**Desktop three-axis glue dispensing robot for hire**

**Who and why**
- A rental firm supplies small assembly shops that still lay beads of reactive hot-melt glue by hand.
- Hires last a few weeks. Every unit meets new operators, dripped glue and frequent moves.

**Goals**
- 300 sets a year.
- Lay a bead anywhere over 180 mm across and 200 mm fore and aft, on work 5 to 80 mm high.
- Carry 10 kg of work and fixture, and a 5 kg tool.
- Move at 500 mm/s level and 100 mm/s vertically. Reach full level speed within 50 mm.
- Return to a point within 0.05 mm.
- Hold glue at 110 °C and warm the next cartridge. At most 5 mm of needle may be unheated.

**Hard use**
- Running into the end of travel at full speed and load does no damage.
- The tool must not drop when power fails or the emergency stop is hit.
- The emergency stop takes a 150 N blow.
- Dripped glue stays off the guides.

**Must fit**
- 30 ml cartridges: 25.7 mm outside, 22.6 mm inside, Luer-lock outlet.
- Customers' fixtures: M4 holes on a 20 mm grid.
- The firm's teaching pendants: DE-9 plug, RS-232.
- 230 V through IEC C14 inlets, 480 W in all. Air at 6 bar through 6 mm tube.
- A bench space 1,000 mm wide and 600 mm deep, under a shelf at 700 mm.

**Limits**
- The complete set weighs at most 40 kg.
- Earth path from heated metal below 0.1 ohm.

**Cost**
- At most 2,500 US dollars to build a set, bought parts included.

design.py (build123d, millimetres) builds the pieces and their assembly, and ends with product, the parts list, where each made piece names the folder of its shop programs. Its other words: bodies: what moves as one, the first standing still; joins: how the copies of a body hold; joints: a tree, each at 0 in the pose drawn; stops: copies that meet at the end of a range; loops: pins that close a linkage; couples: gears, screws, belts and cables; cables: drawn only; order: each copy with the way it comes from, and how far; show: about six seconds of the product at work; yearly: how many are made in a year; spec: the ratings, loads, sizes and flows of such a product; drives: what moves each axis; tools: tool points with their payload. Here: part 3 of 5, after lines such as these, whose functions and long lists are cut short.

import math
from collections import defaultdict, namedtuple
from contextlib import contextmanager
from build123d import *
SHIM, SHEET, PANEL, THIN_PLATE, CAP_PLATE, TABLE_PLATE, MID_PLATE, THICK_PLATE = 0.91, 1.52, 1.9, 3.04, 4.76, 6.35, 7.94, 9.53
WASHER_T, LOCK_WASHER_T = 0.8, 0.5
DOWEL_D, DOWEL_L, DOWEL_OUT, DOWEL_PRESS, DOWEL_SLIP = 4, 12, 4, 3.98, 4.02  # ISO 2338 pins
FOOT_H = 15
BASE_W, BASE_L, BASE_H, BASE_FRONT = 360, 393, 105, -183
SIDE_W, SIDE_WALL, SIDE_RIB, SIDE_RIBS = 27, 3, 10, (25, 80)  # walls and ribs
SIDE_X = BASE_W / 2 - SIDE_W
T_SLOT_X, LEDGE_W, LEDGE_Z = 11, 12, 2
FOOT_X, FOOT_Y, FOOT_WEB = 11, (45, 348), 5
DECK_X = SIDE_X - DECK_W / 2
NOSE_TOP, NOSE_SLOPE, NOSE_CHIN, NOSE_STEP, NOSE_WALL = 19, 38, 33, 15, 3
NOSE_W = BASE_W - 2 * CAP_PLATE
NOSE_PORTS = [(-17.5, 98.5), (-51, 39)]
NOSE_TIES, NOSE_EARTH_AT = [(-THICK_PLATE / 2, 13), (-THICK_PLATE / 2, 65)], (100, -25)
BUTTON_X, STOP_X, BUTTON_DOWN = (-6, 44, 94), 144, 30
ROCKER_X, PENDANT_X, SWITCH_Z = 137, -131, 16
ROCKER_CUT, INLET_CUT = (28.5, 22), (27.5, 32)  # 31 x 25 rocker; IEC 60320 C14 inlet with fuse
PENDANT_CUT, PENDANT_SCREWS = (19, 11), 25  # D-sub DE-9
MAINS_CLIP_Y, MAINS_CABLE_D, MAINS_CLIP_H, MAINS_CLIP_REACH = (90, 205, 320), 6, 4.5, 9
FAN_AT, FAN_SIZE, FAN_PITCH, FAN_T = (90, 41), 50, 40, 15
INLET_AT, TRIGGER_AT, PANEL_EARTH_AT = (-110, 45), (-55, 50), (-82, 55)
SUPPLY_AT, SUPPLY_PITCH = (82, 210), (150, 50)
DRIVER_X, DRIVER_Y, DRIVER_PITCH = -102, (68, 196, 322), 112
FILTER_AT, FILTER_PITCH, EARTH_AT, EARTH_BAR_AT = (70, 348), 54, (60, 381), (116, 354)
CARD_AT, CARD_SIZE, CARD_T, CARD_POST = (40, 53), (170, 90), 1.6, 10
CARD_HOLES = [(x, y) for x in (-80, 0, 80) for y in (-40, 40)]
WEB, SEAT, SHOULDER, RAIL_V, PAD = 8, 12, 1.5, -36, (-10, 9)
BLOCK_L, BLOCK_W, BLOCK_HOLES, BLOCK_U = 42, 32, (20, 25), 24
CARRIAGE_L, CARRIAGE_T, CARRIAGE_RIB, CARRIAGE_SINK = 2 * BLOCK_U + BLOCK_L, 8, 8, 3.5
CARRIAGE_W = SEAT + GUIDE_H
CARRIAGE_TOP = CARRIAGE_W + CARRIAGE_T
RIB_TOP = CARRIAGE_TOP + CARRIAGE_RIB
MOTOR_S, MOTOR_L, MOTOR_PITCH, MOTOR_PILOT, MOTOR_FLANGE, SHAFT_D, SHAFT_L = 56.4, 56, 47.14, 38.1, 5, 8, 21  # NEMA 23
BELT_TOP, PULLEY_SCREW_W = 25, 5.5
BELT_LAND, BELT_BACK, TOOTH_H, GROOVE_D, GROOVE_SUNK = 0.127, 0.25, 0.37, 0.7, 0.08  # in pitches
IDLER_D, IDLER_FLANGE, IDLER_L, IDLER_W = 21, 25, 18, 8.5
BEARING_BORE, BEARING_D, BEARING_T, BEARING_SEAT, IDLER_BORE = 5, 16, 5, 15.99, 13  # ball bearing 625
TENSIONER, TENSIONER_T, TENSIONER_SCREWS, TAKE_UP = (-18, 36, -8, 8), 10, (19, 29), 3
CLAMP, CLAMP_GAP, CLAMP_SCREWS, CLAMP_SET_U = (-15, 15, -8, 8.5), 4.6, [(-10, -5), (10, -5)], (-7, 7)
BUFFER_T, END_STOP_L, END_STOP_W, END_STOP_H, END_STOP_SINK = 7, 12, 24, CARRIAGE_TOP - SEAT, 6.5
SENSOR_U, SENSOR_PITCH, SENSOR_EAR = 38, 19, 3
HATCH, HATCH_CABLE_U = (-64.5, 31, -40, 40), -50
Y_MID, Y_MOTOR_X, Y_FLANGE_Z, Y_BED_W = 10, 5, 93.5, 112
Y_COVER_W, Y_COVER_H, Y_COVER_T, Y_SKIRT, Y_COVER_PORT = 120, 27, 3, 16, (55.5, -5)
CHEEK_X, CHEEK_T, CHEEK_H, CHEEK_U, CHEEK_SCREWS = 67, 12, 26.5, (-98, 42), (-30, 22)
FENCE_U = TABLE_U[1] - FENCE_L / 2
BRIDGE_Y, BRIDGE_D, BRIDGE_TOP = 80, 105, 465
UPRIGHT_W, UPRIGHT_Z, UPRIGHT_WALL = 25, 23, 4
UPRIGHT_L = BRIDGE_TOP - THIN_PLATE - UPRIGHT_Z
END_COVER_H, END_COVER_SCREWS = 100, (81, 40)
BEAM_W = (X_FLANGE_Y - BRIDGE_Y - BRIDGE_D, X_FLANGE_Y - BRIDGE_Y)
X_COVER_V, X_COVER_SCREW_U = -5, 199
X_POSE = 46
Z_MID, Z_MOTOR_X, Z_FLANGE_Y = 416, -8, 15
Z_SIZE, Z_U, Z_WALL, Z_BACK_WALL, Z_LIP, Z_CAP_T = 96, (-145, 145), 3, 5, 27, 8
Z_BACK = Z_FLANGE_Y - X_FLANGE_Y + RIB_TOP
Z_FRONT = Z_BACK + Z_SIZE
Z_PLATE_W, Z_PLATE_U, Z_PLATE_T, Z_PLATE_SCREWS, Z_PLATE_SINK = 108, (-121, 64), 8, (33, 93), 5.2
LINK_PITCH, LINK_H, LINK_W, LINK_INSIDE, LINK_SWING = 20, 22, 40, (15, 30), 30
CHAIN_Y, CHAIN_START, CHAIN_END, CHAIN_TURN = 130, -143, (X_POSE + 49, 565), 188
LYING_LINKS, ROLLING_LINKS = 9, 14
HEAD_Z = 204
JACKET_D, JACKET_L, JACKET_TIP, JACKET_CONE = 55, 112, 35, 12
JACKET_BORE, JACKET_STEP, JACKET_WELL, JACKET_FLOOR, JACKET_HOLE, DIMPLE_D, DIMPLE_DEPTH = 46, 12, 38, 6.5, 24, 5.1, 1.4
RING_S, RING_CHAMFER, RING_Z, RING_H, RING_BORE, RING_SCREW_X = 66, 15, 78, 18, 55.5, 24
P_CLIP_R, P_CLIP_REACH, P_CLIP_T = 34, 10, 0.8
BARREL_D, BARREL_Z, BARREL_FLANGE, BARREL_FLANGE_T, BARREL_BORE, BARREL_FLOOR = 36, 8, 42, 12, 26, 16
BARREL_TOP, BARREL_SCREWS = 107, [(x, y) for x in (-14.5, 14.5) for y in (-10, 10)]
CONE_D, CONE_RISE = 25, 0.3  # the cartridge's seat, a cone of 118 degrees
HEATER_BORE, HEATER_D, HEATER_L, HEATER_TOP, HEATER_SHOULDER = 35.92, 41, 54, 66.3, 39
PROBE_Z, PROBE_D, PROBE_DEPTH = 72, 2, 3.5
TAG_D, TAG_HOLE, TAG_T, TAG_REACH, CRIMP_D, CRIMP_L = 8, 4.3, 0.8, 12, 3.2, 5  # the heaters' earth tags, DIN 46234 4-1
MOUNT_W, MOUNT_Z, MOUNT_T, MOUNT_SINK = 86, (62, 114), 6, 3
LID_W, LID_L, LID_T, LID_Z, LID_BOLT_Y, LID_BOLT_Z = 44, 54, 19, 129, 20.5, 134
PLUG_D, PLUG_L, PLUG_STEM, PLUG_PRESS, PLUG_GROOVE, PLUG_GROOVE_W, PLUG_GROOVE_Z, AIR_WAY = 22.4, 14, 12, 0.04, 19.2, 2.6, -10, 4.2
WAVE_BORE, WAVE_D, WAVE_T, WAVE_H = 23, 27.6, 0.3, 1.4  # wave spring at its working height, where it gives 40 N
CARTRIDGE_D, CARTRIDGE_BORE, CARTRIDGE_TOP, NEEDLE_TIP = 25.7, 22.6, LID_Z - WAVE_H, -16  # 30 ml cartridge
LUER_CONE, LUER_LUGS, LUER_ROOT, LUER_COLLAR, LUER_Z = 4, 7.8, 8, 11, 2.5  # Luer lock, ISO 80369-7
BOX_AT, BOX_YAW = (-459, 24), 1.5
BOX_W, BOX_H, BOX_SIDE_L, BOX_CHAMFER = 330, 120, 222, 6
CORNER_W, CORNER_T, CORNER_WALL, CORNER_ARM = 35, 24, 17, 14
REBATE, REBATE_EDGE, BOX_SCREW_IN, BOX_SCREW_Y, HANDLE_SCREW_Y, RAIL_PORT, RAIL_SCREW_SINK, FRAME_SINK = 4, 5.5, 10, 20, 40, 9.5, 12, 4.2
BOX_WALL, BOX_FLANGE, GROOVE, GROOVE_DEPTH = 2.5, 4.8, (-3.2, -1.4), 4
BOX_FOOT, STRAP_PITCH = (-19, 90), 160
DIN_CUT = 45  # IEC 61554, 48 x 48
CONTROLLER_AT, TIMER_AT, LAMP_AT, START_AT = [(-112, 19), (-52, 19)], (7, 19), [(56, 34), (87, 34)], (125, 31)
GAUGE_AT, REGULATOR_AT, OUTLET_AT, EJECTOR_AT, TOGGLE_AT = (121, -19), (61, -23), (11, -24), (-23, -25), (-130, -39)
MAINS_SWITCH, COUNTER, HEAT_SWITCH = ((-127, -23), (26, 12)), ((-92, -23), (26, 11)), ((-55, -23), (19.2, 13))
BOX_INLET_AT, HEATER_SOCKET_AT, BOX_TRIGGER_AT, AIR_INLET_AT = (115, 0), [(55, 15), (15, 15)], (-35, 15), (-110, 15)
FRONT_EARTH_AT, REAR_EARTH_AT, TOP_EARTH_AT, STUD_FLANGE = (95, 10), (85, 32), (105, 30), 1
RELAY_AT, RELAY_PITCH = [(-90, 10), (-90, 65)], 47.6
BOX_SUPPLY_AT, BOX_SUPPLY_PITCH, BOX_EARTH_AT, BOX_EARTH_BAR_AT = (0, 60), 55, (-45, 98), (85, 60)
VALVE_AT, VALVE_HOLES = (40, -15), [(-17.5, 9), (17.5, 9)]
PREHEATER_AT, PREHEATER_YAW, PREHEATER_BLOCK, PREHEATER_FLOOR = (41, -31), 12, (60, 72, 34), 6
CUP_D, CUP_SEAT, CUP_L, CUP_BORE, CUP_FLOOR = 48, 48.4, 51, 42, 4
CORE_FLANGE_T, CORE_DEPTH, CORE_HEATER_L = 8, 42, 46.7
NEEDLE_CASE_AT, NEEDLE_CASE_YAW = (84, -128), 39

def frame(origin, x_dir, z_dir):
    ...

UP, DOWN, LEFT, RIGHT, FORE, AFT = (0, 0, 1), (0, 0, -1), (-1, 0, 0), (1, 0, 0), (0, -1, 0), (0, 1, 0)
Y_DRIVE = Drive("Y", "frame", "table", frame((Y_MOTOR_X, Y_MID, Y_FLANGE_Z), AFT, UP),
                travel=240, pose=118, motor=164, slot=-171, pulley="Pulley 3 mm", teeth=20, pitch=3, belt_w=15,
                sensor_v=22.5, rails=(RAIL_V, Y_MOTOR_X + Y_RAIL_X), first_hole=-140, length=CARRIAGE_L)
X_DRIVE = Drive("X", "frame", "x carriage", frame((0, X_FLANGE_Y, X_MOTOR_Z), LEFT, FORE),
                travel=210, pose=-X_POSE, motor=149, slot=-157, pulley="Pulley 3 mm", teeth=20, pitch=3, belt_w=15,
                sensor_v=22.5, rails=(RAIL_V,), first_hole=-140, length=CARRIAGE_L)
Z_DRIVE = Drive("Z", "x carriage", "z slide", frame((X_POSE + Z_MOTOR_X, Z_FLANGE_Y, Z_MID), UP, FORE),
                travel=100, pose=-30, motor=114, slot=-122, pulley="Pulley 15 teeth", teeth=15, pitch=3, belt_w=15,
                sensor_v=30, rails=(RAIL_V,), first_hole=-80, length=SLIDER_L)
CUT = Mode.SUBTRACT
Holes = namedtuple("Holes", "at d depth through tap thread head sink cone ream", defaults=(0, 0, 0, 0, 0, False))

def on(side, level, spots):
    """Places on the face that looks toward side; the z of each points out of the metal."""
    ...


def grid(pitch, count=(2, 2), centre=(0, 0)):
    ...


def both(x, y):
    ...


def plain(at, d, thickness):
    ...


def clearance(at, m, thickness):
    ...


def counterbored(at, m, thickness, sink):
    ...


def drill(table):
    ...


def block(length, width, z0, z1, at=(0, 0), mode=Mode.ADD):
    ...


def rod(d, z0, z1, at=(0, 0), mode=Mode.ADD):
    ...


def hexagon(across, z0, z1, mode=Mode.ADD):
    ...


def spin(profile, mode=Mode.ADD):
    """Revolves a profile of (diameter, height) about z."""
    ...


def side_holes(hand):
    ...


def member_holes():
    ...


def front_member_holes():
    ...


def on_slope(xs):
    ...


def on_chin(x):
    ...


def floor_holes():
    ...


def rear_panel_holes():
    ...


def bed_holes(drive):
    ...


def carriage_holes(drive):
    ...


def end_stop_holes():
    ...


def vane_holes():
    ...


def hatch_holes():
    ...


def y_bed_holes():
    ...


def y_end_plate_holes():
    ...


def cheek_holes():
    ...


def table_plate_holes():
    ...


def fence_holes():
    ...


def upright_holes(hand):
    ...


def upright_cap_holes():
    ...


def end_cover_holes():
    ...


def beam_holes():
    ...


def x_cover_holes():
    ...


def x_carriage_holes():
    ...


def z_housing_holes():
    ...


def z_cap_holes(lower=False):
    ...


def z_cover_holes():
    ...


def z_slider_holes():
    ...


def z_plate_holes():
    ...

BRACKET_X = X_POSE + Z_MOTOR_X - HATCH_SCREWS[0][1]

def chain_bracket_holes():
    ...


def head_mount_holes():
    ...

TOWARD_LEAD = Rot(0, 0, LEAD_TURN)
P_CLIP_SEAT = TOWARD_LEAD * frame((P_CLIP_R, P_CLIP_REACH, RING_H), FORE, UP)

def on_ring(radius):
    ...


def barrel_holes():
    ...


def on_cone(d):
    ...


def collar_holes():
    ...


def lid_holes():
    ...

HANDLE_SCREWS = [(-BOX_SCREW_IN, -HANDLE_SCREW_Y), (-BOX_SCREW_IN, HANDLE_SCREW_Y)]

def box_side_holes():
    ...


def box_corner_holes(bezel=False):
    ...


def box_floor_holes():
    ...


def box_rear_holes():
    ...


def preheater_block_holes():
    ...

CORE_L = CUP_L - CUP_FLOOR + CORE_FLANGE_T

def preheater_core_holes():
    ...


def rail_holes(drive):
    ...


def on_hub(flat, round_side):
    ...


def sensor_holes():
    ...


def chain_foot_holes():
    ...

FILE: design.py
def snap_body(cut, depth, panel):
    """Rim, body and barbs of a part that snaps into a cut-out."""
    with BuildSketch() as body:
        Rectangle(cut[0] - 0.2, cut[1] - 0.2)
    extrude(body.sketch, amount=-depth)
    block(cut[0] + 2.5, cut[1] + 3, 0, 2)
    with BuildSketch(Plane.XZ) as barbs:
        Polygon((-cut[0] / 2 - 0.4, -panel), (0.2 - cut[0] / 2, -panel - 6), (cut[0] / 2 - 0.2, -panel - 6), (cut[0] / 2 + 0.4, -panel), align=None)
    extrude(barbs.sketch, amount=3, both=True)


def make_rocker_switch(cut, panel):
    with BuildPart() as switch:
        snap_body(cut, 17, panel)
        for at in grid((10, cut[1] / 2)):
            block(0.8, 4.8, -25, -17, at)
    return switch.part


def make_rocker(cut):
    half = cut[0] / 2 - 2
    with BuildPart() as rocker:
        with BuildSketch(Plane.XZ):
            Polygon((-half, 2), (half, 2), (half, 6), (0, 3), (-half, 2.6), align=None)
        extrude(amount=cut[1] / 2 - 1.5, both=True)
    return rocker.part


def make_shot_counter():
    with BuildPart() as counter:
        snap_body(COUNTER[1], 25, PANEL)
        with GridLocations(6, 0, 4, 1):
            block(4, 7, 1, 2, mode=CUT)
    return counter.part


def make_mains_inlet(panel):
    with BuildPart() as inlet:
        snap_body(INLET_CUT, 22, panel)
        block(24, 16, -15, 2, (0, 5), CUT)
        block(22, 8, 1.5, 2, (0, -10), CUT)  # fuse drawer
        for at in ((-7, 3), (0, 7), (7, 3)):
            block(2, 4, -29, -2, at)
    return inlet.part


def pendant_socket_holes():
    return {"screws": clearance(on("+Z", 1, both(PENDANT_SCREWS / 2, 0)), 3, 1)}


def make_pendant_socket():
    with BuildPart() as shell:
        with BuildSketch():
            RectangleRounded(31, 12.5, 1.5)
        extrude(amount=1)
        with BuildSketch():
            RectangleRounded(PENDANT_CUT[0] - 0.6, PENDANT_CUT[1] - 0.6, 2.5)
        extrude(amount=-9)
        drill(pendant_socket_holes())
    return shell.part


def make_pendant_insert():
    with BuildPart() as insert:
        with BuildSketch(Plane.XY.offset(1)) as face:
            Polygon((-7.2, -4), (7.2, -4), (8.6, 4), (-8.6, 4), align=None)
            fillet(face.vertices(), 2)
            with Locations(grid((2.77, 0), (5, 1), (0, 1.42)) + grid((2.77, 0), (4, 1), (0, -1.42))):
                Circle(0.55, mode=CUT)
        extrude(amount=6)
    return insert.part


def make_round_socket(thread, pins, female=False):
    with BuildPart() as socket:
        spin([(0, -12), (thread, -12), (thread, 0), (thread + 3, 0), (thread + 3, 2), (thread, 2), (thread, 9), (thread - 2.6, 9), (thread - 2.6, 0), (0, 0)])
        if female:
            rod(10.6, 0, 6)
        with PolarLocations(0.24 * thread, pins):
            rod(1.5, -16, 0)
            rod(1.5, 0, 6, mode=CUT if female else Mode.ADD)
    return socket.part


def make_trigger_plug():
    with BuildPart() as plug:
        spin([(0, 0), (9.3, 0), (9.3, 3.5), (15, 3.5), (15, 11), (13, 11), (13, 24), (9, 27), (9, 34), (0, 34)])
        with PolarLocations(2.9, 3):
            rod(1.6, 0, 6, mode=CUT)
    return plug.part


def make_heater_plug():
    with BuildPart() as plug:
        spin([(0, 18), (12.9, 18), (12.9, 6), (19, 6), (19, 15), (17, 15), (16, 32), (12, 35), (12, 44), (0, 44)])
        block(18, 6, 37, 43)  # cable clamp
        with PolarLocations(9.9, 18):
            rod(1.4, 6, 15, mode=CUT)
    return plug.part


def make_plug_insert():
    with BuildPart() as insert:
        rod(12.9, 0, 18)
        rod(10.8, 0, 6, mode=CUT)
        with PolarLocations(3.8, 5):
            rod(1.5, 1, 6)
    return insert.part


def make_fan():
    with BuildPart() as fan:
        with BuildSketch():
            RectangleRounded(FAN_SIZE, FAN_SIZE, 4)
            Circle(FAN_SIZE / 2 - 1.5, mode=CUT)
            with GridLocations(FAN_PITCH, FAN_PITCH, 2, 2):
                Circle(2.15, mode=CUT)
        extrude(amount=-FAN_T)
        rod(26, 1 - FAN_T, 0)
        with PolarLocations(18, 4):
            block(12, 2, -2, 0)
        with PolarLocations(17, 7), Locations(Pos(0, 0, -8) * Rot(40, 0, 0)):
            Box(11, 11, 0.8)
    return fan.part


def make_supply(size, ways, holes, m, screw_in):
    length, width, height = size
    with BuildPart() as supply:
        block(length, width, 0, height)
        block(16, width, 8, height, (length / 2 - 8, 0), CUT)
        block(12, ways * 9, 8, 18, (length / 2 - 8, 0))
        with Locations((length / 2 - 8, 0)), GridLocations(0, 9, 1, ways):
            rod(6, 16, 18, mode=CUT)
        with Locations((-8, 0)), GridLocations(12, 0, int(length / 16), 1):
            block(4, width - 20, height - 1, height, mode=CUT)
        for at in holes:
            rod(m, 0, screw_in, at, CUT)
    return supply.part


def make_driver():
    with BuildPart() as driver:
        block(75.5, DRIVER_PITCH + 6, 0, 4)
        block(66, DRIVER_PITCH - 10, 4, 34, (-4.75, 0))
        for y, length in ((-30, 24), (25, 32)):
            block(9, length, 12, 24, (32.75, y))  # signal plug; supply and motor plug
        for at in grid((0, DRIVER_PITCH), (1, 2)):
            rod(4.5, 0, 4, at, CUT)
    return driver.part


def make_mains_filter():
    with BuildPart() as can:
        block(44, 34, 0, 26)
        block(FILTER_PITCH + 9, 14, 0, 1)
        for at in grid((20, 38)):
            block(6.3, 4, 16, 17, at)
        for at in both(FILTER_PITCH / 2, 0):
            rod(4.5, 0, 1, at, CUT)
    return can.part


def make_cartridge():
    with BuildPart() as cartridge:
        spin([(2, LUER_Z - 2.1), (LUER_CONE, LUER_Z - 2.1), (LUER_CONE, LUER_Z + 7), (LUER_ROOT, LUER_Z + 7), (LUER_ROOT, LUER_Z), (LUER_COLLAR, LUER_Z), on_cone(LUER_COLLAR),
              on_cone(CONE_D - 1), (CARTRIDGE_D, BARREL_FLOOR + 1), (CARTRIDGE_D, CARTRIDGE_TOP - 3), (30, CARTRIDGE_TOP - 3), (30, CARTRIDGE_TOP),
              (CARTRIDGE_BORE, CARTRIDGE_TOP), (CARTRIDGE_BORE, BARREL_FLOOR + 3), (2, BARREL_FLOOR - 3)])
    return cartridge.part


def make_needle():
    with BuildPart() as needle:
        spin([(0, NEEDLE_TIP), (0.9, NEEDLE_TIP), (0.9, -9.3), (2, -9.3), (6, -8), (6, LUER_Z + 3.5), (LUER_LUGS, LUER_Z + 3.5), (LUER_LUGS, LUER_Z + 5), (0, LUER_Z + 5)])
        hexagon(7, -8, LUER_Z - 1)
        spin([(0, NEEDLE_TIP), (0.6, NEEDLE_TIP), (0.6, -7), (LUER_CONE, -1), (LUER_CONE, LUER_Z + 5), (0, LUER_Z + 5)], CUT)
    return needle.part


def make_o_ring():
    with BuildPart() as ring:
        Torus(10.5, 1)
    return ring.part


def make_thermocouple():
    with BuildPart() as probe:
        rod(PROBE_D, -PROBE_DEPTH, 0)
        rod(4, 0, 2)
    return probe.part


def make_air_elbow():
    with BuildPart() as elbow:
        rod(5, -4, 0)
        hexagon(8, 0, 4)
        rod(9, 4, 15)
        with Locations(frame((0, 0, 10), UP, RIGHT)):
            rod(8.6, 0, 16)
            rod(4, 6, 16, mode=CUT)
            rod(2.2, 0, 6, mode=CUT)
        rod(2.5, -4, 11.5, mode=CUT)
    return elbow.part


INSTRUMENT_FRONT = 5


def make_instrument():
    with BuildPart() as case:
        block(48, 48, 0, INSTRUMENT_FRONT)
        fillet(case.edges().filter_by(Axis.Z), 1.5)
        block(DIN_CUT - 0.4, DIN_CUT - 0.4, -84, 0)
        block(40, 22, INSTRUMENT_FRONT - 0.6, INSTRUMENT_FRONT, (0, 9), CUT)
        with GridLocations(35, 6.2, 2, 6):
            rod(5, -84, -81, mode=CUT)  # terminals
    return case.part


def make_display(height):
    with BuildPart() as window:
        block(36, height, INSTRUMENT_FRONT - 0.6, INSTRUMENT_FRONT, (0, 9))
    return window.part

def make_keys(count, height):
    with BuildPart() as keys:
        block(36, height, INSTRUMENT_FRONT, INSTRUMENT_FRONT + 0.4, (0, height / 2 - 21))
        with BuildSketch(Plane.XY.offset(INSTRUMENT_FRONT + 0.4)), Locations((0, height / 2 - 21)), GridLocations(36 / count, 0, count, 1):
            RectangleRounded(36 / count - 2.5, height - 2, 1)
        extrude(amount=1)
    return keys.part


def make_timer_cover():
    with BuildPart() as cover:
        block(50, 50, 0, INSTRUMENT_FRONT + 3)
        fillet(cover.edges().filter_by(Axis.Z), 1.5)
        block(47.92, 48, 0, INSTRUMENT_FRONT + 2, mode=CUT)
    return cover.part


def make_instrument_clip():
    with BuildPart() as clip:
        block(50, 50, 0, 10)
        block(DIN_CUT - 0.4, DIN_CUT - 0.4, 0, 10, mode=CUT)
    return clip.part


def make_lamp():
    with BuildPart() as lamp:
        spin([(0, -36), (14, -36), (14, -23), (16, -23), (16, 0), (18, 0), (18, 3), (16, 3), (16, 10), (0, 10)])
        fillet(lamp.edges().filter_by(GeomType.CIRCLE).sort_by(Axis.Z)[-1], 4)
    return lamp.part


def make_start_barrel():
    with BuildPart() as barrel:
        spin([(0, -14), (22, -14), (22, 0), (27, 0), (27, 9), (25, 11), (22, 11), (22, 9), (0, 9)])
        block(14, 16, -45, -14)
    return barrel.part


def make_knob(d, height, start):
    with BuildPart() as disc:
        rod(d, start, start + height)
        fillet(disc.edges().sort_by(Axis.Z)[-1], 1)
    return disc.part


def make_gauge():
    with BuildPart() as gauge:
        spin([(6, -40), (11, -40), (11, -22), (36, -22), (36, 0), (40, 0), (40, 3), (38, 5), (34, 5), (34, 1), (0, 1), (0, -28), (6, -28)])
    return gauge.part


def make_gauge_dial():
    with BuildPart() as dial:
        rod(34, 1, 2)
        rod(1.5, 1, 2, mode=CUT)
        with PolarLocations(14, 11, -45, 297):
            block(3, 0.6, 1.7, 2, mode=CUT)
    return dial.part


def make_gauge_pointer():
    with BuildPart() as pointer:
        with BuildSketch(Plane.XY.offset(2)):
            Polygon((-7, -1), (13, -0.3), (13, 0.3), (-7, 1), align=None, rotation=225)
            Circle(2.2)
        extrude(amount=1)
        rod(1.5, 1, 2)
    return pointer.part


REGULATOR_PORTS = on("+X", 19, [(0, -40)]) + on("-X", -19, [(0, -40)]) + on("+Y", 19, [(0, -40)])


def make_regulator():
    with BuildPart() as regulator:
        spin([(0, -PANEL), (28, -PANEL), (28, 9), (24, 9), (23, 32), (20, 34), (0, 34)])
        with PolarLocations(12.6, 10):
            rod(3.5, 14, 34, mode=CUT)
        block(38, 38, -55, -PANEL)
        drill({"push-in ports": plain(REGULATOR_PORTS, 6, 12)})
    return regulator.part


def make_bulkhead(tube):
    with BuildPart() as union:
        hexagon(15, 0, 4)
        rod(12, -20, 9)
        spin([(0, -20), (6, -20), (6, -8), (3, -8), (3, -2), (tube, -2), (tube, 5), (7, 5), (7, 9), (0, 9)], CUT)
    return union.part


def make_release_ring():
    with BuildPart() as ring:
        spin([(4.2, 5), (7, 5), (7, 9), (11, 9), (11, 13), (4.2, 13)])
    return ring.part


EJECTOR_PORTS = on("-Z", -42, [(0, 6.5), (0, -6.5)])  # supply, vacuum


def make_ejector():
    with BuildPart() as ejector:
        block(18, 26, -42, -PANEL)
        rod(6, -PANEL, 5)
        rod(4, 5, 14)
        with Locations(frame((9, 0, -32), UP, RIGHT)):
            rod(9, 0, 12)  # silencer
        drill({"push-in ports": plain(EJECTOR_PORTS, 6, 12)})
    return ejector.part


def make_ejector_knob():
    with BuildPart() as knob:
        spin([(10, 0.5), (15, 0.5), (15, 2), (13, 2), (12.5, 17), (11, 18), (0, 18), (0, 14), (4, 14), (4, 5.5), (7, 5.5), (10, 2.5)])
        with PolarLocations(6.8, 10):
            rod(1.6, 5, 18, mode=CUT)
    return knob.part


def make_toggle_switch():
    with BuildPart() as switch:
        block(13, 8, -16, -PANEL)
        rod(6, -PANEL, 6)
    return switch.part


def make_solid_state_relay():
    with BuildPart() as relay:
        block(60, 45, 0, 23)
        for at in both(RELAY_PITCH / 2, 0):
            block(13, 11, 4, 23, at, CUT)
            rod(4.5, 0, 4, at, CUT)
        for at in grid((46, 28)):
            rod(8, 20, 23, at, CUT)  # terminals
    return relay.part


VALVE_PORTS = on("+Y", 13.5, [(0, 9)]) + on("-Y", -13.5, both(8, 9))
G_THREAD, G_PITCH = 9.73, 0.907  # G1/8


def make_valve():
    with BuildPart() as valve:
        block(44, 27, 0, 18)
        block(40, 24, 0.5, 17.5, (42, 0))
        block(20, 18, 2, 16, (48, 21))  # coil plug
        drill({"ports": plain(VALVE_PORTS, G_THREAD, 8), "screws": clearance(on("+Z", 18, VALVE_HOLES), 3, 18)})
    return valve.part


TEE_BRANCH = frame((0, 0, 12), UP, RIGHT)


def make_push_in_fitting(tee=False):
    length = 30 if tee else 19
    with BuildPart() as fitting:
        hexagon(13, 0, 5)
        rod(G_THREAD, -6, 0)
        rod(11.8, 5, length)
        if tee:
            with Locations(TEE_BRANCH):
                rod(11, 0, 19)
                rod(6, 7, 19, mode=CUT)
                rod(4, 0, 7, mode=CUT)
        spin([(0, -6), (4.5, -6), (4.5, length - 15), (6, length - 15), (6, length), (0, length)], CUT)
    return fitting.part


def strap_holes():
    return {"screws": counterbored(on("+Z", 8, both(STRAP_PITCH / 2, 0)), 4, 8, 3)}


def make_strap():
    with BuildPart() as strap:
        with BuildSketch(), Locations(both(STRAP_PITCH / 2, 0)):
            RectangleRounded(30, 26, 5)
        extrude(amount=8)
        block(STRAP_PITCH - 28, 20, 3, 7)
        drill(strap_holes())
    return strap.part


def make_needle_case():
    with BuildPart() as case:
        with BuildSketch():
            RectangleRounded(62, 58, 3)
        extrude(amount=15)
        with GridLocations(19.5, 0, 3, 1):
            block(18, 54, 1.5, 13.5, mode=CUT)
    return case.part


def make_cord_plug():
    with BuildPart() as plug:
        with BuildSketch() as outline:
            Polygon((0, -5), (24, -16), (34, -16), (34, 16), (24, 16), (0, 5), align=None)
            fillet(outline.vertices(), 2)
        extrude(amount=20)
        for y, z in ((-7, 4), (7, 4), (0, 11)):
            block(16, 1.5, z, z + 6, (42, y))
    return plug.part


def make_cord_connector():
    with BuildPart() as connector:
        with BuildSketch() as outline:
            Polygon((0, -5), (14, -12), (34, -12), (34, 12), (14, 12), (0, 5), align=None)
            fillet(outline.vertices(), 2)
        extrude(amount=18)
        block(17, 22.5, 1.5, 16.5, (42.5, 0))
        for y, z in ((-7, 5), (7, 5), (0, 9)):
            block(14, 2.2, z, z + 4.4, (44, y), CUT)
    return connector.part


# ---------------------------------------------------------------- places, in the order of assembly

PLACES, BODIES, JOINS, ORDER, SCREWS, MOTORS = defaultdict(list), defaultdict(list), [], [], {}, {}
benches = [ORDER]
SCREW_KINDS = {"Cap screw": "ISO4762", "Black cap screw": "ISO4762", "Button screw": "ISO7380", "Countersunk screw": "ISO10642", "Set screw": "ISO4026"}
FLIP = Rot(180, 0, 0)


def point(at, *local):
    return [round(c, 3) for c in (at * Pos(*local or (0, 0, 0))).position]


def way(at, local=UP):
    return [round(c, 5) for c in (at * Pos(local)).position - at.position]


def add_copy(name, at, body):
    PLACES[name].append(at)
    BODIES[body].append(f"{name}-{len(PLACES[name])}")
    return BODIES[body][-1]


def put(name, places, body="frame", come=UP, travel=40, **words):
    """Puts copies, or the parts of one bought unit; come is the way they come from, in their own axes."""
    steps = defaultdict(list)
    for at in [places] if isinstance(places, Location) else places:
        steps[tuple(way(at, come))] += [add_copy(part, at, body) for part in ([name] if isinstance(name, str) else name)]
    benches[-1] += [{"put": labels} | (words or {"from": list(side), "travel": travel}) for side, labels in steps.items()]
    return [label for labels in steps.values() for label in labels]


def screw(kind, m, length, at, holes, body="frame"):
    name = f"{kind} M{m}x{length}"
    SCREWS[name] = f"{SCREW_KINDS[kind]} M{m}x{length}"
    seats = [spot * Pos(0, 0, -holes.sink) for spot in holes.at] if isinstance(holes, Holes) else holes
    return put(name, [at * seat for seat in seats], body, travel=length + 25)


def join(these, that, how):
    JOINS.extend([this, that[0], how] for this in these)


@contextmanager
def group(name, side=UP, travel=60):
    benches.append([])
    yield
    ORDER.append({"group": name, "steps": benches.pop()})
    benches[-1].append({"put": [f"@{name}"], "from": list(side), "travel": travel})


BASE = Pos(0, BASE_FRONT, FOOT_H)
FRONT = BASE * frame((0, 0, 0), RIGHT, FORE)
REAR = BASE * frame((0, BASE_L, 0), LEFT, AFT)
REAR_FACE = REAR * Pos(0, 0, THICK_PLATE + SHEET)
FLOOR = BASE * Pos(0, 0, LEDGE_Z - SHEET)
CARD = FLOOR * Pos(*CARD_AT, CARD_POST)
SUPPLY = FLOOR * Pos(*SUPPLY_AT, SHEET) * Rot(0, 0, 90)
FILTER = FLOOR * Pos(*FILTER_AT, SHEET)
DRIVERS = {name: FLOOR * Pos(DRIVER_X, y, SHEET) for name, y in zip("ZXY", DRIVER_Y)}
SIDES = {hand: BASE * Pos(hand * SIDE_X, 0) for hand in (-1, 1)}
UPRIGHTS = {hand: Pos(hand * (BASE_W + UPRIGHT_W) / 2, BRIDGE_Y, UPRIGHT_Z) for hand in (-1, 1)}
HANDS = {-1: "Left", 1: "Right"}
TABLE = Y_DRIVE.carriage * Pos(0, Y_MOTOR_X, CARRIAGE_TOP + CHEEK_H + THIN_PLATE)
HEAD = Pos(X_POSE, Z_FLANGE_Y - RIB_TOP - Z_PLATE_T - MOUNT_T - RING_S / 2, HEAD_Z)
ELBOW = HEAD * Pos(0, 0, LID_Z + LID_T) * Rot(0, 0, 195)
HEAD_PLUG = frame((-90, -60, 322), AFT, (8, 0, 3))
MAINS_CLIPS = [SIDES[1] * frame((0, y, SIDE_RIBS[0]), UP, LEFT) for y in MAINS_CLIP_Y]
RECEPTACLES = [BASE * on_chin(ROCKER_X) * Pos(x, ROCKER_CUT[1] / 4, -17.5) * FLIP for x in (5, -5)]
BOX = Pos(*BOX_AT, FOOT_H + BOX_H / 2) * Rot(0, 0, BOX_YAW)
BOX_ENDS = BOX * frame((0, -BOX_SIDE_L / 2, 0), RIGHT, FORE), BOX * frame((0, BOX_SIDE_L / 2, 0), LEFT, AFT)
BOX_FACE, BOX_BACK = [end * Pos(0, 0, 2 * CORNER_T - REBATE + PANEL) for end in BOX_ENDS]
BOX_FLOOR = BOX * Pos(0, 0, -BOX_H / 2 - GROOVE[1])
BOX_TOP = BOX * Pos(0, 0, BOX_H / 2 + GROOVE[0] + SHEET)
BOX_SUPPLY = BOX_FLOOR * Pos(*BOX_SUPPLY_AT, SHEET)
RELAYS = [BOX_FLOOR * Pos(*at, SHEET) for at in RELAY_AT]
VALVE = BOX_FLOOR * Pos(*VALVE_AT, SHEET)
VALVE_TEE = VALVE * frame(VALVE_PORTS[2].position, UP, FORE)
PREHEATER = BOX_TOP * Pos(PREHEATER_AT) * Rot(0, 0, PREHEATER_YAW)
PREHEATER_CORE = PREHEATER * Pos(0, 0, PREHEATER_FLOOR + CUP_FLOOR)
PREHEATER_PLUG = BOX_TOP * frame((143, -12, 11.2), (4, 3, 0), (-3, 4, 0))
CORD_PLUG = BOX_TOP * Pos(-107, 28) * Rot(0, 0, 98)
CORD_CONNECTOR = BOX_TOP * Pos(-96, 12) * Rot(0, 0, 42)
BEHIND_BOX = BOX * Pos(-40, 240, -FOOT_H - BOX_H / 2)
TRIGGER_PLUGS = [BEHIND_BOX * frame((80 * side, -44, 7.5), UP, (-side, 0, 0)) for side in (-1, 1)]
EARTH_STUDS = {  # on the inner face, with x along the tag
    "Floor": FLOOR * Pos(*EARTH_AT, SHEET),
    "Nose": BASE * Pos(*NOSE_EARTH_AT, NOSE_WALL),
    "Rear panel": REAR_FACE * frame((*PANEL_EARTH_AT, -SHEET), FORE, DOWN),
    "Box floor": BOX_FLOOR * Pos(*BOX_EARTH_AT, SHEET),
    "Box front": BOX_FACE * frame((*FRONT_EARTH_AT, -PANEL), RIGHT, DOWN),
    "Box rear": BOX_BACK * frame((*REAR_EARTH_AT, -PANEL), FORE, DOWN),
    "Box top": BOX_TOP * frame((*TOP_EARTH_AT, -SHEET), LEFT, DOWN),
}
EARTH_BARS = {"Floor": FLOOR * frame((*EARTH_BAR_AT, SHEET), AFT, UP), "Box floor": BOX_FLOOR * Pos(*BOX_EARTH_BAR_AT, SHEET)}


def idler_at(drive):
    return drive.at * Pos(drive.motor - drive.span, drive.idler_v)


def fit_dowels(name, at, holes, body="frame"):
    """Pins are pressed into this piece, and are a slip fit in the next."""
    join(put("Dowel", [at * spot * Pos(0, 0, DOWEL_OUT - DOWEL_L) for spot in holes["dowels"].at], body), [f"{name}-1"], "press")


def fit_guides(drive):
    for v in drive.rails:
        rail = drive.at * Pos(0, v, SEAT)
        put(f"{drive.name} rail", rail, drive.bed)
        screw("Cap screw", 3, 12, rail, rail_holes(drive)["screws"], drive.bed)
    for u in (-BLOCK_U, BLOCK_U):
        put("Guide block", [drive.carriage * Pos(u, v, SEAT) for v in drive.rails], drive.mover, RIGHT, drive.motor + 65 - drive.pose - u)
    for at, inward in zip(drive.end_stops, (1, -1)):
        stop = drive.at * Pos(*at, SEAT)
        backing = put("End stop", stop, drive.bed)
        screw("Cap screw", 5, 25, stop, end_stop_holes()["screw"], drive.bed)
        join(put("Buffer", stop * frame((inward * END_STOP_L / 2, 0, END_STOP_H - CARRIAGE_T / 2), UP, (inward, 0, 0)), drive.bed, RIGHT), backing, "glue")
    put("Sensor grommet", drive.at * bed_holes(drive)["sensor lead"].at[0], drive.bed)
    sensor = drive.at * Pos(*drive.sensor, WEB)
    put("Home sensor", sensor, drive.bed)
    screw("Button screw", 3, 8, sensor, sensor_holes()["screws"], drive.bed)


def fit_belt_drive(drive):
    """The idler goes in loose in the belt's loop: the slack belt is hooked over the pulley, and only then is the idler screwed to its tensioner."""
    axis, out = drive.name.lower(), way(drive.at)
    motor, idler, clamp = drive.at * Pos(drive.motor, 0), idler_at(drive), drive.carriage * Pos(0, drive.pulley_r)
    case, shaft = ("Brake motor", "Brake motor shaft") if drive is Z_DRIVE else ("Stepper motor", "Motor shaft")
    with group(f"{axis} motor", way(drive.at, DOWN), 100):
        put(case, motor, drive.bed)
        benches[-1][-1]["put"].append(add_copy(shaft, motor, f"{axis} rotor"))
        MOTORS[drive.name] = benches[-1][-1]["put"]
        put(drive.pulley, motor, f"{axis} rotor")
        screw("Set screw", 3, 4, motor, on_hub(SHAFT_D / 2 + 3.5, SHAFT_D / 2 + 4), f"{axis} rotor")
    screw("Cap screw", 4, 12, motor, on("-Z", -MOTOR_FLANGE, grid((MOTOR_PITCH, MOTOR_PITCH))), drive.bed)
    put("Tensioner", idler, drive.bed, LEFT, 70)
    put("Washer M4", [idler * Pos(u, 0, WEB) for u in TENSIONER_SCREWS], drive.bed)
    screw("Cap screw", 4, 16, idler, [Pos(u, 0, WEB + WASHER_T) for u in TENSIONER_SCREWS], drive.bed)  # tightened once the jack screw has drawn the belt taut
    put("Idler sleeve", idler, drive.bed)
    with group(f"{axis} belt", out):
        with group(f"{axis} idler", out):
            wheel = put("Idler", idler * Pos(0, 0, IDLER_W), f"{axis} idler")
            for w, come in ((IDLER_W, DOWN), (IDLER_W + IDLER_L - BEARING_T, UP)):
                join(put("Bearing outer ring", idler * Pos(0, 0, w), f"{axis} idler", come), wheel, "press")
                benches[-1][-1]["put"].append(add_copy("Bearing inner ring", idler * Pos(0, 0, w), drive.bed))
                if come == DOWN:
                    put("Bearing spacer", idler * Pos(0, 0, w + BEARING_T), drive.bed)
        put(f"{drive.name} belt", motor, drive.bed, in_place="wound")
        put(f"Belt clamp {drive.pitch} mm", clamp, drive.mover)
        put(f"Pressure plate {drive.belt_w}", clamp * frame((0, BELT_BACK * drive.pitch, BELT_TOP), RIGHT, AFT), drive.mover, AFT)
        screw("Set screw", 3, 4, clamp, on("+Y", BELT_BACK * drive.pitch + THIN_PLATE + 4, [(u, BELT_TOP - drive.belt_w / 2) for u in CLAMP_SET_U]), drive.mover)
    screw("Cap screw", 5, 35, idler, [Pos(0, 0, IDLER_W + IDLER_L)], drive.bed)


def fit_carriage(drive, name, dowelled=None):
    with group(name.lower(), way(drive.at)):
        put(name, drive.carriage, drive.mover)
        if dowelled:
            fit_dowels(name, drive.carriage, dowelled, drive.mover)
        vane = drive.carriage * Pos(SENSOR_U, drive.sensor_v, CARRIAGE_W)
        put("Vane", vane, drive.mover, DOWN)
        screw("Button screw", 3, 6, vane, vane_holes()["screws"], drive.mover)
    for holes in carriage_holes(drive).values():
        if holes.head:
            screw("Cap screw", 3, 12 if len(holes.at) == len(CLAMP_SCREWS) else 8, drive.carriage, holes, drive.mover)


def fit_panel_part(parts, at, thread, panel):
    labels = put(parts, at, travel=60)
    put(f"Panel nut M{thread}", at * Pos(0, 0, -panel) * FLIP, travel=45)
    return labels


def fit_earth_stud(name, wall=0):
    """One tag for one wire, between two nuts: on a screw through the wall, or on a welded stud that is masked from the anodising."""
    at, z = EARTH_STUDS[name], LOCK_WASHER_T if wall else STUD_FLANGE
    if wall:
        screw("Button screw", 4, 12, at, on("-Z", -wall, [(0, 0)]))
        put("Toothed washer", at, travel=15)
    else:
        join(put("Weld stud", at), [f"{name}-1"], "weld")
    for part, height in (("Nut M4", 3.2), ("Earth tag", 0.8), ("Toothed washer", LOCK_WASHER_T), ("Nut M4", 3.2)):
        put(part, at * Pos(0, 0, z), travel=15)
        z += height


def fit_earthing_screws(at, holes):
    """Toothed washers cut through a panel's anodising, and so bond it to what lies behind it."""
    put("Toothed washer", [at * spot for spot in holes.at])
    screw("Button screw", 4, 8, at, [spot * Pos(0, 0, LOCK_WASHER_T) for spot in holes.at])


def fit_heater_earth(at, holes, body="frame"):
    """One tag for one wire, under a screw that holds nothing else; the toothed washer bites into the bare aluminium."""
    seats = [at * spot for spot in holes.at]
    put("Toothed washer", seats, body, travel=15)
    put("Heater earth tag", [seat * Pos(0, 0, LOCK_WASHER_T) for seat in seats], body, travel=15)
    screw("Button screw", 4, 8, at, [spot * Pos(0, 0, LOCK_WASHER_T + TAG_T) for spot in holes.at], body)


def fit_heater_plug(at, body):
    JOINS.append([*put(("Heater plug insert", "Heater plug"), at, body, DOWN), "press"])  # bought as one plug


def fit_feet(at, holes):
    put("Foot", [at * spot for spot in holes.at])
    screw("Button screw", 5, 10, at, [spot * Pos(0, 0, FOOT_WEB) for spot in holes.at])


def build_base():
    put("Y bed", Y_DRIVE.at)
    fit_dowels("Y bed", Y_DRIVE.at, y_bed_holes())
    fit_guides(Y_DRIVE)
    fit_belt_drive(Y_DRIVE)
    fit_carriage(Y_DRIVE, "Saddle")
    put("Y post", [end * Pos(0, Y_FLANGE_Z + WEB - FOOT_H, -MID_PLATE) for end in (FRONT, REAR)], come=AFT)
    screw("Cap screw", 3, 12, Y_DRIVE.at, y_bed_holes()["posts"])
    for name, end in (("Front member", FRONT), ("Rear member", REAR)):
        put(name, end)
        screw("Button screw", 5, 16, end, member_holes()["bed"])
    screw("Cap screw", 4, 20, FRONT, front_member_holes()["jack screw"])
    for hand in HANDS:
        put("Deck", BASE * Pos(hand * DECK_X, 0, BASE_H), come=(hand, 0, 0))
    put("Left side member", SIDES[-1], come=LEFT)
    with group("right side", RIGHT):
        put("Right side member", SIDES[1])
        put("Cable clip", MAINS_CLIPS)
        screw("Button screw", 3, 8, Pos(), [at * Pos(0, 0, 1.5) for at in MAINS_CLIPS])
    for end in (FRONT, REAR):
        screw("Button screw", 5, 20, end, member_holes()["sides"])
        screw("Button screw", 4, 20, end, member_holes()["decks"])
        put("Y end plate", end * Pos(0, BASE_H))
        screw("Button screw", 4, 10, end * Pos(0, BASE_H), y_end_plate_holes()["post"])
    put("Y cover", BASE * Pos(0, 0, BASE_H + Y_COVER_H))
    for end in (FRONT, REAR):
        screw("Button screw", 3, 8, end * Pos(0, BASE_H), y_end_plate_holes()["cover"])


def build_table():
    for v in (-CHEEK_X, CHEEK_X):
        cheek = Y_DRIVE.carriage * Pos(0, Y_MOTOR_X + v, CARRIAGE_TOP)
        put("Cheek", cheek, "table")
        screw("Cap screw", 4, 20, cheek, cheek_holes()["saddle"], "table")
    put("Table base", TABLE * Pos(0, 0, -THIN_PLATE), "table")
    put("Table plate", TABLE, "table")
    screw("Black cap screw", 4, 12, TABLE, table_plate_holes()["cheeks"], "table")
    put("Fence", TABLE * Pos(FENCE_U, 0), "table")
    screw("Black cap screw", 4, 12, TABLE * Pos(FENCE_U, 0), fence_holes()["cheeks"], "table")


def build_electrics():
    """Motors and sensors are plugged in while the floor lies beside the base on their service loops; nose and rear panel are then plugged in through the open ends."""
    holes = floor_holes()
    with group("floor", DOWN, 80):
        floor = put("Floor", FLOOR)
        join(put("Clinch nut M4", [FLOOR * at for at in holes["clinch nuts"].at]), floor, "press")
        join(put("Standoff", [FLOOR * at * FLIP for at in holes["standoffs"].at], come=DOWN), floor, "press")
        fit_earth_stud("Floor", SHEET)
        put("Earth bar", EARTH_BARS["Floor"])
        fit_earthing_screws(FLOOR, holes["earth bar"])
        put("Power supply", SUPPLY)
        screw("Button screw", 4, 5, FLOOR, holes["supply"])
        put("Stepper driver", DRIVERS.values())
        screw("Button screw", 4, 8, Pos(), [at * seat for at in DRIVERS.values() for seat in on("+Z", 4, grid((0, DRIVER_PITCH), (1, 2)))])
        put("Mains filter", FILTER)
        screw("Button screw", 4, 6, FILTER, on("+Z", 1, both(FILTER_PITCH / 2, 0)))
        put("Motion card", CARD)
        screw("Button screw", 3, 6, CARD, on("+Z", CARD_T, CARD_HOLES))
    screw("Button screw", 4, 6, FLOOR, holes["ledges"])
    for hand, at in SIDES.items():
        fit_feet(at, side_holes(hand)["feet"])
    with group("nose", FORE, 80):
        nose = put("Nose", BASE)
        fit_earth_stud("Nose", NOSE_WALL)
        for at in on_slope(BUTTON_X[:2]):
            fit_panel_part("Push button", BASE * at, 19, NOSE_WALL)
        fit_panel_part(("Start button", "Start button ring"), BASE * on_slope(BUTTON_X)[2], 19, NOSE_WALL)
        fit_panel_part(("Emergency stop", "Emergency stop head"), BASE * on_slope([STOP_X])[0], 16, NOSE_WALL)
        switch = put(("Mains switch", "Mains rocker"), BASE * on_chin(ROCKER_X))
        join(switch[:1], nose, "snap")
        join(put("Receptacle", RECEPTACLES), switch, "clamp")
        put(("Pendant socket", "Pendant socket insert"), BASE * on_chin(PENDANT_X))
        screw("Button screw", 3, 6, BASE * on_chin(PENDANT_X), pendant_socket_holes()["screws"])
    for hand in HANDS:
        put("Nose cap", BASE * frame((hand * (NOSE_W + CAP_PLATE) / 2 - CAP_PLATE / 2, 0, 0), AFT, RIGHT), come=(0, 0, hand))
        screw("Button screw", 4, 12, BASE, on("+X" if hand > 0 else "-X", hand * BASE_W / 2, NOSE_PORTS + NOSE_TIES))
    at, holes = REAR * Pos(0, 0, THICK_PLATE), rear_panel_holes()
    with group("rear panel", AFT):
        panel = put("Rear panel", at)
        join(put("Mains inlet", REAR_FACE * Pos(INLET_AT)), panel, "snap")
        fit_panel_part("Trigger socket", REAR_FACE * Pos(TRIGGER_AT), 12, SHEET)
        fit_earth_stud("Rear panel", SHEET)
        put("Fan", at * Pos(FAN_AT), come=DOWN)
        screw("Button screw", 4, 25, at, holes["fan"])
        put("Lock nut M4", [at * seat for seat in on("-Z", -FAN_T, grid((FAN_PITCH, FAN_PITCH), centre=FAN_AT))])
    fit_earthing_screws(at, holes["screws"])


def build_bridge():
    """X and Z are built, cabled and tried on the bench, open from all sides; the whole bridge is then lowered over the base and pinned."""
    ducts = [UPRIGHTS[-1] * at for at in upright_holes(-1)["cable ways"].at]
    with group("bridge", UP, 160):
        put("Beam", X_DRIVE.at)
        fit_dowels("Beam", X_DRIVE.at, beam_holes())
        fit_guides(X_DRIVE)
        fit_belt_drive(X_DRIVE)
        fit_carriage(X_DRIVE, "X carriage", x_carriage_holes())
        for hand, at in UPRIGHTS.items():
            put(f"{HANDS[hand]} upright", at, come=(hand, 0, 0))
            screw("Cap screw", 6, 16, at, upright_seats(hand)[4:])
        screw("Cap screw", 4, 16, UPRIGHTS[1], upright_seats(1, "jack screw"))
        fit_upright_caps(UPRIGHTS[1])
        put("Upright grommet", ducts[1], travel=8)
        cover = X_DRIVE.at * Pos(0, X_COVER_V, BEAM_W[1])
        put("X cover", cover)
        screw("Button screw", 4, 8, cover, x_cover_holes()["screws"])
        build_z_axis()
        build_chain()
        hatch = X_DRIVE.at * Pos(X_DRIVE.motor, 0, BEAM_W[0] - SHEET)
        put("Motor hatch", hatch, come=DOWN)
        screw("Button screw", 3, 8, hatch, hatch_holes()["screws"])
    for hand, at in UPRIGHTS.items():
        fit_dowels(f"{HANDS[hand]} side member", SIDES[hand], side_holes(hand))
        screw("Cap screw", 6, 16, at, upright_seats(hand)[:4])
    put("Upright grommet", ducts[0])
    put("Base grommet", ducts[0] * Pos(0, 0, SIDE_W))
    for hand, at in UPRIGHTS.items():
        cover = at * frame((hand * UPRIGHT_W / 2, BRIDGE_D / 2, UPRIGHT_L - END_COVER_H / 2), AFT, (hand, 0, 0))
        put("Beam end cover", cover)
        screw("Button screw", 3, 6, cover, end_cover_holes()["screws"])
    fit_upright_caps(UPRIGHTS[-1])


def fit_upright_caps(at):
    for cap in (at * Pos(0, 0, UPRIGHT_L), at * Rot(0, 180, 0)):
        put("Upright cap", cap)
        screw("Countersunk screw", 3, 10, cap, upright_cap_holes()["screws"])


def upright_seats(hand, holes="bolts"):
    return [at * Pos(0, 0, -UPRIGHT_WALL) * FLIP for at in upright_holes(hand)[holes].at]


def build_z_axis():
    at, body = Z_DRIVE.at, Z_DRIVE.bed
    put("Z housing", at, body)
    screw("Cap screw", 4, 12, at, [spot * Pos(0, 0, -Z_BACK_WALL) * FLIP for spot in z_housing_holes()["carriage"].at], body)
    fit_guides(Z_DRIVE)
    fit_belt_drive(Z_DRIVE)
    fit_carriage(Z_DRIVE, "Z slider", z_slider_holes())
    for name, u, out in (("Upper Z cap", Z_U[1], 1), ("Lower Z cap", Z_U[0], -1)):
        cap = at * frame((u, Z_MOTOR_X, 0), (0, out, 0), (out, 0, 0))
        put(name, cap, body)
        screw("Cap screw", 3, 12, cap, z_cap_holes()["housing"], body)
    screw("Cap screw", 4, 16, cap, z_cap_holes(lower=True)["jack screw"], body)
    cover = at * Pos(sum(Z_U) / 2, Z_MOTOR_X, Z_FRONT)
    put("Z cover", cover, body)
    screw("Button screw", 4, 10, cover, z_cover_holes()["screws"], body)
    plate = Z_DRIVE.carriage * Pos(0, Z_MOTOR_X, RIB_TOP)
    seats = on("+Z", Z_PLATE_T - Z_PLATE_SINK, grid(Z_PLATE_SCREWS, (4, 2)))
    with group("z plate", FORE):
        put("Z plate", plate, "z slide")
        fit_dowels("Z plate", plate, z_plate_holes(), "z slide")
    screw("Cap screw", 5, 12, plate, seats[:2] + seats[6:], "z slide")
    screw("Black cap screw", 5, 12, plate, seats[2:6], "z slide")


CHAIN_Z = BRIDGE_TOP + LINK_H / 2


def chain_pivots(headings):
    pivots = [(CHAIN_START + LYING_LINKS * LINK_PITCH, CHAIN_Z)]
    for heading in map(math.radians, headings):
        pivots.append((pivots[-1][0] + LINK_PITCH * math.cos(heading), pivots[-1][1] + LINK_PITCH * math.sin(heading)))
    return pivots


def chain_headings(x):
    """Heading of each rolling link with the carriage moved by x: a straight run, a bend and the run back."""
    run, radius = 100 + x / 2, 45
    for _ in range(200):
        headings = [min(CHAIN_TURN, max(0, math.degrees((LINK_PITCH * (k + 0.5) - run) / radius))) for k in range(ROLLING_LINKS)]
        end = chain_pivots(headings)[-1]
        run += (CHAIN_END[0] + x - end[0]) / 4
        radius += (CHAIN_END[1] - end[1]) / 4
    return headings


def chain_bends(x):
    headings = chain_headings(x)
    return [b - a for a, b in zip([0, *headings], headings)]


def on_chain(pivot, heading=0):
    return frame((pivot[0], CHAIN_Y, pivot[1]), RIGHT, FORE) * Rot(0, 0, heading)


LINKS = [("frame", on_chain((CHAIN_START + k * LINK_PITCH, CHAIN_Z))) for k in range(LYING_LINKS)]
LINKS += [(f"link {k}", on_chain(*pose)) for k, pose in enumerate(zip(chain_pivots(chain_headings(0)), chain_headings(0)), 1)]


def build_chain():
    foot, body = on_chain((CHAIN_START, CHAIN_Z)), X_DRIVE.mover
    hatch = Z_DRIVE.at * Pos(Z_DRIVE.motor, 0, Z_BACK - SHEET)
    bracket = Pos(BRACKET_X, CHAIN_Y, CHAIN_END[1])
    with group("z motor hatch", AFT):
        put("Z motor hatch", hatch, body)
        put("Z grommet", hatch * Pos(HATCH_CABLE_U, 0, SHEET), body)
    screw("Button screw", 3, 8, hatch, hatch_holes()["screws"].at[2:], body)
    put("Chain bracket", bracket, body, AFT)
    screw("Button screw", 3, 10, bracket, chain_bracket_holes()["hatch"], body)
    put("Chain foot", foot, come=AFT)
    screw("Button screw", 3, 8, foot, chain_foot_holes()["screws"])
    for link, at in LINKS:
        put("Chain link", at, link, in_place="opened")  # the cheeks spring over the pins of the next link
    put("Chain head", on_chain(CHAIN_END, 180), body, in_place="opened")
    screw("Button screw", 3, 8, bracket, chain_bracket_holes()["chain"], body)

def build_head():
    body, ring, collar, lid = "z slide", HEAD * Pos(0, 0, RING_Z), HEAD * Pos(0, 0, JACKET_L), HEAD * Pos(0, 0, LID_Z)
    mount, holes = HEAD * frame((0, RING_S / 2 + MOUNT_T, MOUNT_Z[0]), RIGHT, FORE), head_mount_holes()
    with group("heated head", FORE):
        barrel = put("Barrel", HEAD, body)
        join(put("Head heater", HEAD * Pos(0, 0, HEATER_TOP - HEATER_L), body, DOWN, 80), barrel, "press")  # a coil that springs on, shut in between shoulder and jacket
        join(put("Thermocouple", HEAD * barrel_holes()["thermocouple"].at[0], body), barrel, "glue")  # ceramic cement
        fit_heater_earth(HEAD, barrel_holes()["earth"], body)
        put("Insulator", HEAD * Pos(0, 0, BARREL_TOP), body)
        put("Head collar", collar, body)
        screw("Cap screw", 3, 20, collar, collar_holes()["barrel"], body)
        put("Head mount", mount, body, DOWN)
        screw("Countersunk screw", 4, 12, mount, holes["collar"], body)
        with group("jacket", DOWN, 130):
            put("Head ring", ring, body)
            put("Jacket", HEAD * TOWARD_LEAD, body, travel=110)
            screw("Set screw", 5, 10, ring, on_ring(JACKET_D / 2 - DIMPLE_DEPTH - 0.4 + 10), body)
        screw("Countersunk screw", 4, 12, mount, holes["ring"], body)
    screw("Black cap screw", 4, 10, mount, holes["Z plate"], body)
    put("P-clip", ring * P_CLIP_SEAT, body)
    screw("Button screw", 3, 6, ring * P_CLIP_SEAT, [Pos(0, 0, 2 * P_CLIP_T)], body)
    cartridge = put("Cartridge", HEAD, body, travel=150)
    join(put("Needle", HEAD, body, DOWN, 15), cartridge, "press")  # a Luer cone, locked by a quarter turn
    put("Nozzle cap", HEAD, body, DOWN, 28)
    with group("head lid", UP):
        cap = put("Head lid", lid, body)
        join(put("Air plug", lid, body, DOWN), cap, "press")
        put("Wave spring", lid * Pos(0, 0, -WAVE_H), body, DOWN)  # captive behind the O-ring; it presses the cartridge into its cone
        put("O-ring", lid * Pos(0, 0, PLUG_GROOVE_Z), body, DOWN)
        put("Air elbow", ELBOW, body)
    screw("Cap screw", 4, 40, lid, lid_holes()["bolts"], body)
    fit_heater_plug(HEAD_PLUG, body)


def build_box_rear():
    rear = BOX_BACK * Pos(0, 0, -PANEL)
    with group("box rear", way(rear)):
        panel = put("Box rear", rear)
        fit_earth_stud("Box rear", PANEL)
        join(put("Box mains inlet", BOX_BACK * Pos(BOX_INLET_AT)), panel, "snap")
        for at in HEATER_SOCKET_AT:
            fit_panel_part("Heater socket", BOX_BACK * Pos(at), 16, PANEL)
        fit_panel_part("Trigger socket", BOX_BACK * Pos(BOX_TRIGGER_AT), 12, PANEL)
        fit_panel_part("Air inlet", BOX_BACK * Pos(AIR_INLET_AT), 12, PANEL)
    fit_earthing_screws(rear, box_rear_holes()["screws"])


def build_box_frame(end, name, build_panel=None):
    """One end frame; it is screwed to the sides through its corners."""
    turns = [end, end * Rot(0, 0, 180)]
    with group(name, way(end)):
        put("Box rail", [turn * Pos(0, BOX_H / 2) for turn in turns])
        for piece, z in (("Box corner", 0), ("Box bezel", CORNER_T)):
            for corner in [turn * Pos(BOX_W / 2, 0, z) for turn in turns]:
                put(piece, corner, come=RIGHT)
                screw("Cap screw", 3, 30, corner, box_corner_holes()["rails"])
        if build_panel:
            build_panel()
    for turn in turns:
        screw("Cap screw", 4, 50, turn * Pos(BOX_W / 2, 0, CORNER_T), box_corner_holes(bezel=True)["frame"])


def build_box_front():
    with group("box front", way(BOX_FACE), 110):
        panel = put("Box front", BOX_FACE * Pos(0, 0, -PANEL))
        fit_earth_stud("Box front")
        for name, at in [("Temperature controller", at) for at in CONTROLLER_AT] + [("Timer", TIMER_AT)]:
            case = put((name, f"{name} display", f"{name} keys"), BOX_FACE * Pos(at), travel=100)
            join(put("Instrument clip", BOX_FACE * Pos(*at, -PANEL) * FLIP, travel=90), case, "clamp")
        for at in LAMP_AT:
            fit_panel_part("Alarm lamp", BOX_FACE * Pos(at), 16, PANEL)
        fit_panel_part(("Shot button", "Shot button cap"), BOX_FACE * Pos(START_AT), 22, PANEL)
        for parts, at, thread in ((("Gauge", "Gauge dial", "Gauge pointer"), GAUGE_AT, 36), (("Air outlet", "Air outlet ring"), OUTLET_AT, 12)):
            labels = fit_panel_part(parts, BOX_FACE * Pos(at), thread, PANEL)
            JOINS.extend([this, that, "press"] for this, that in zip(labels[1:], labels))  # each is bought as one unit
        for parts, at, thread in (("Regulator", REGULATOR_AT, 28), ("Ejector", EJECTOR_AT, 6), (("Mode switch", "Mode switch lever"), TOGGLE_AT, 6)):
            put(parts, BOX_FACE * Pos(at), come=DOWN, travel=130)
            put(f"Panel nut M{thread}", BOX_FACE * Pos(at))
        join(put("Ejector knob", BOX_FACE * Pos(EJECTOR_AT)), ["Ejector-1"], "press")
        join(put("Timer cover", BOX_FACE * Pos(TIMER_AT)), case, "press")
        for parts, (at, _) in ((("Box mains switch", "Box mains rocker"), MAINS_SWITCH), (("Heat switch", "Heat rocker"), HEAT_SWITCH), ("Shot counter", COUNTER)):
            join(put(parts, BOX_FACE * Pos(at))[:1], panel, "snap")
    for turn in (BOX_ENDS[0], BOX_ENDS[0] * Rot(0, 0, 180)):
        put("Box handle", turn * frame((BOX_W / 2 - BOX_SCREW_IN - MID_PLATE / 2, 0, 2 * CORNER_T - REBATE + PANEL), AFT, RIGHT), come=AFT)
        screw("Cap screw", 4, 55, turn * Pos(BOX_W / 2, 0), on("-Z", 0, HANDLE_SCREWS))


def build_box_floor():
    holes = box_floor_holes()
    with group("box floor", way(BOX, AFT), BOX_SIDE_L + 20):
        floor = put("Box floor", BOX_FLOOR)
        join(put("Clinch nut M4", [BOX_FLOOR * at for at in holes["relays"].at]), floor, "press")
        join(put("Clinch nut M3", [BOX_FLOOR * at for at in holes["valve"].at]), floor, "press")
        fit_earth_stud("Box floor", SHEET)
        put("Earth bar", EARTH_BARS["Box floor"])
        fit_earthing_screws(BOX_FLOOR, holes["earth bar"])
        put("Solid-state relay", RELAYS)
        screw("Button screw", 4, 8, Pos(), [at * seat for at in RELAYS for seat in on("+Z", 4, both(RELAY_PITCH / 2, 0))])
        put("Box supply", BOX_SUPPLY)
        put("Washer M3", [BOX_FLOOR * at for at in holes["supply"].at])
        screw("Button screw", 3, 4, BOX_FLOOR, [at * Pos(0, 0, WASHER_T) for at in holes["supply"].at])
        put("Solenoid valve", VALVE)
        screw("Cap screw", 3, 22, VALVE, on("+Z", 18, VALVE_HOLES))
        put("Push-in fitting", [VALVE * at for at in VALVE_PORTS[:2]], travel=12)
        put("Push-in tee", VALVE_TEE, travel=12)


def build_box():
    """It is wired from above, with the rear frame lying behind it on slack leads; the top slides in over them, and four screws shut the box."""
    sides = [BOX * frame((hand * BOX_W / 2, 0, 0), (hand, 0, 0), (0, -hand, 0)) for hand in HANDS]
    put("Box side", sides, come=AFT, travel=150)
    build_box_frame(BOX_ENDS[0], "front frame")
    build_box_front()
    build_box_floor()
    with group("box top", way(BOX, AFT), BOX_SIDE_L + 20):
        put("Box top", BOX_TOP * Pos(0, 0, -SHEET))
        fit_earth_stud("Box top")
    build_box_frame(BOX_ENDS[1], "rear frame", build_box_rear)
    for at in sides:
        fit_feet(at, box_side_holes()["feet"])
        strap = at * frame((0, 0, 0), UP, RIGHT)
        put("Strap", strap)
        screw("Button screw", 4, 10, strap, strap_holes()["screws"])


def build_accessories():
    core = PREHEATER_CORE
    with group("preheater"):
        hot = put("Preheater core", core)
        join(put("Preheater heater", core * Pos(0, 0, CORE_L - CORE_FLANGE_T - CORE_HEATER_L), come=DOWN, travel=50), hot, "press")  # springs on likewise
        fit_heater_earth(core, preheater_core_holes()["earth"])
        put("Preheater cup", PREHEATER * Pos(0, 0, PREHEATER_FLOOR), come=DOWN, travel=60)
        screw("Set screw", 3, 10, core, preheater_core_holes()["set screw"].at)
        stand = put("Preheater block", PREHEATER, come=DOWN)
        screw("Countersunk screw", 4, 16, PREHEATER, preheater_block_holes()["core"])
        fit_heater_earth(PREHEATER, preheater_block_holes()["earth"])  # its wire is drawn through the floor as the core goes in, and is then crimped
        put("Cable gland", PREHEATER * preheater_block_holes()["gland"].at[0])
    put("Trigger plug", TRIGGER_PLUGS, come=RIGHT)
    fit_heater_plug(PREHEATER_PLUG, "frame")
    join(stand + put("Cord plug", CORD_PLUG) + put("Cord connector", CORD_CONNECTOR), ["Box top-1"], "rests")
    join(put("Needle case", BOX * Pos(*NEEDLE_CASE_AT, BOX_H / 2) * Rot(0, 0, NEEDLE_CASE_YAW)), ["Box rail-1"], "rests")


for build in (build_base, build_table, build_bridge, build_electrics, build_head, build_box, build_accessories):
    build()


# ---------------------------------------------------------------- cables and tubes


def run(corners, radius, body="frame"):
    """Points and directions along a polyline whose corners are rounded to the radius, or as far as their legs allow."""
    corners, marks = [Vector(c) for c in corners], []
    legs = [b - a for a, b in zip(corners, corners[1:])]
    wanted = [0, *(radius * math.tan(math.radians(a.get_angle(b) / 2)) + 0.5 for a, b in zip(legs, legs[1:])), 0]
    room = [1, *(min(1, leg.length / max(a + b, 1)) for leg, a, b in zip(legs, wanted, wanted[1:])), 1]
    backs = [back * min(before, after) for back, before, after in zip(wanted, room, room[1:])]
    for start, leg, first, last in zip(corners, legs, backs, backs[1:]):
        along = leg.normalized()
        spots = [first, leg.length - last] if leg.length - first - last > 1 else [first if last else leg.length]
        marks += [[body, point(Pos(start + along * spot)), point(Pos(along))] for spot in spots]
    return marks


def cable(d, finish, *corners, body="frame"):
    return {"d": d, "finish": finish, "through": run(corners, 3.5 * d, body)}
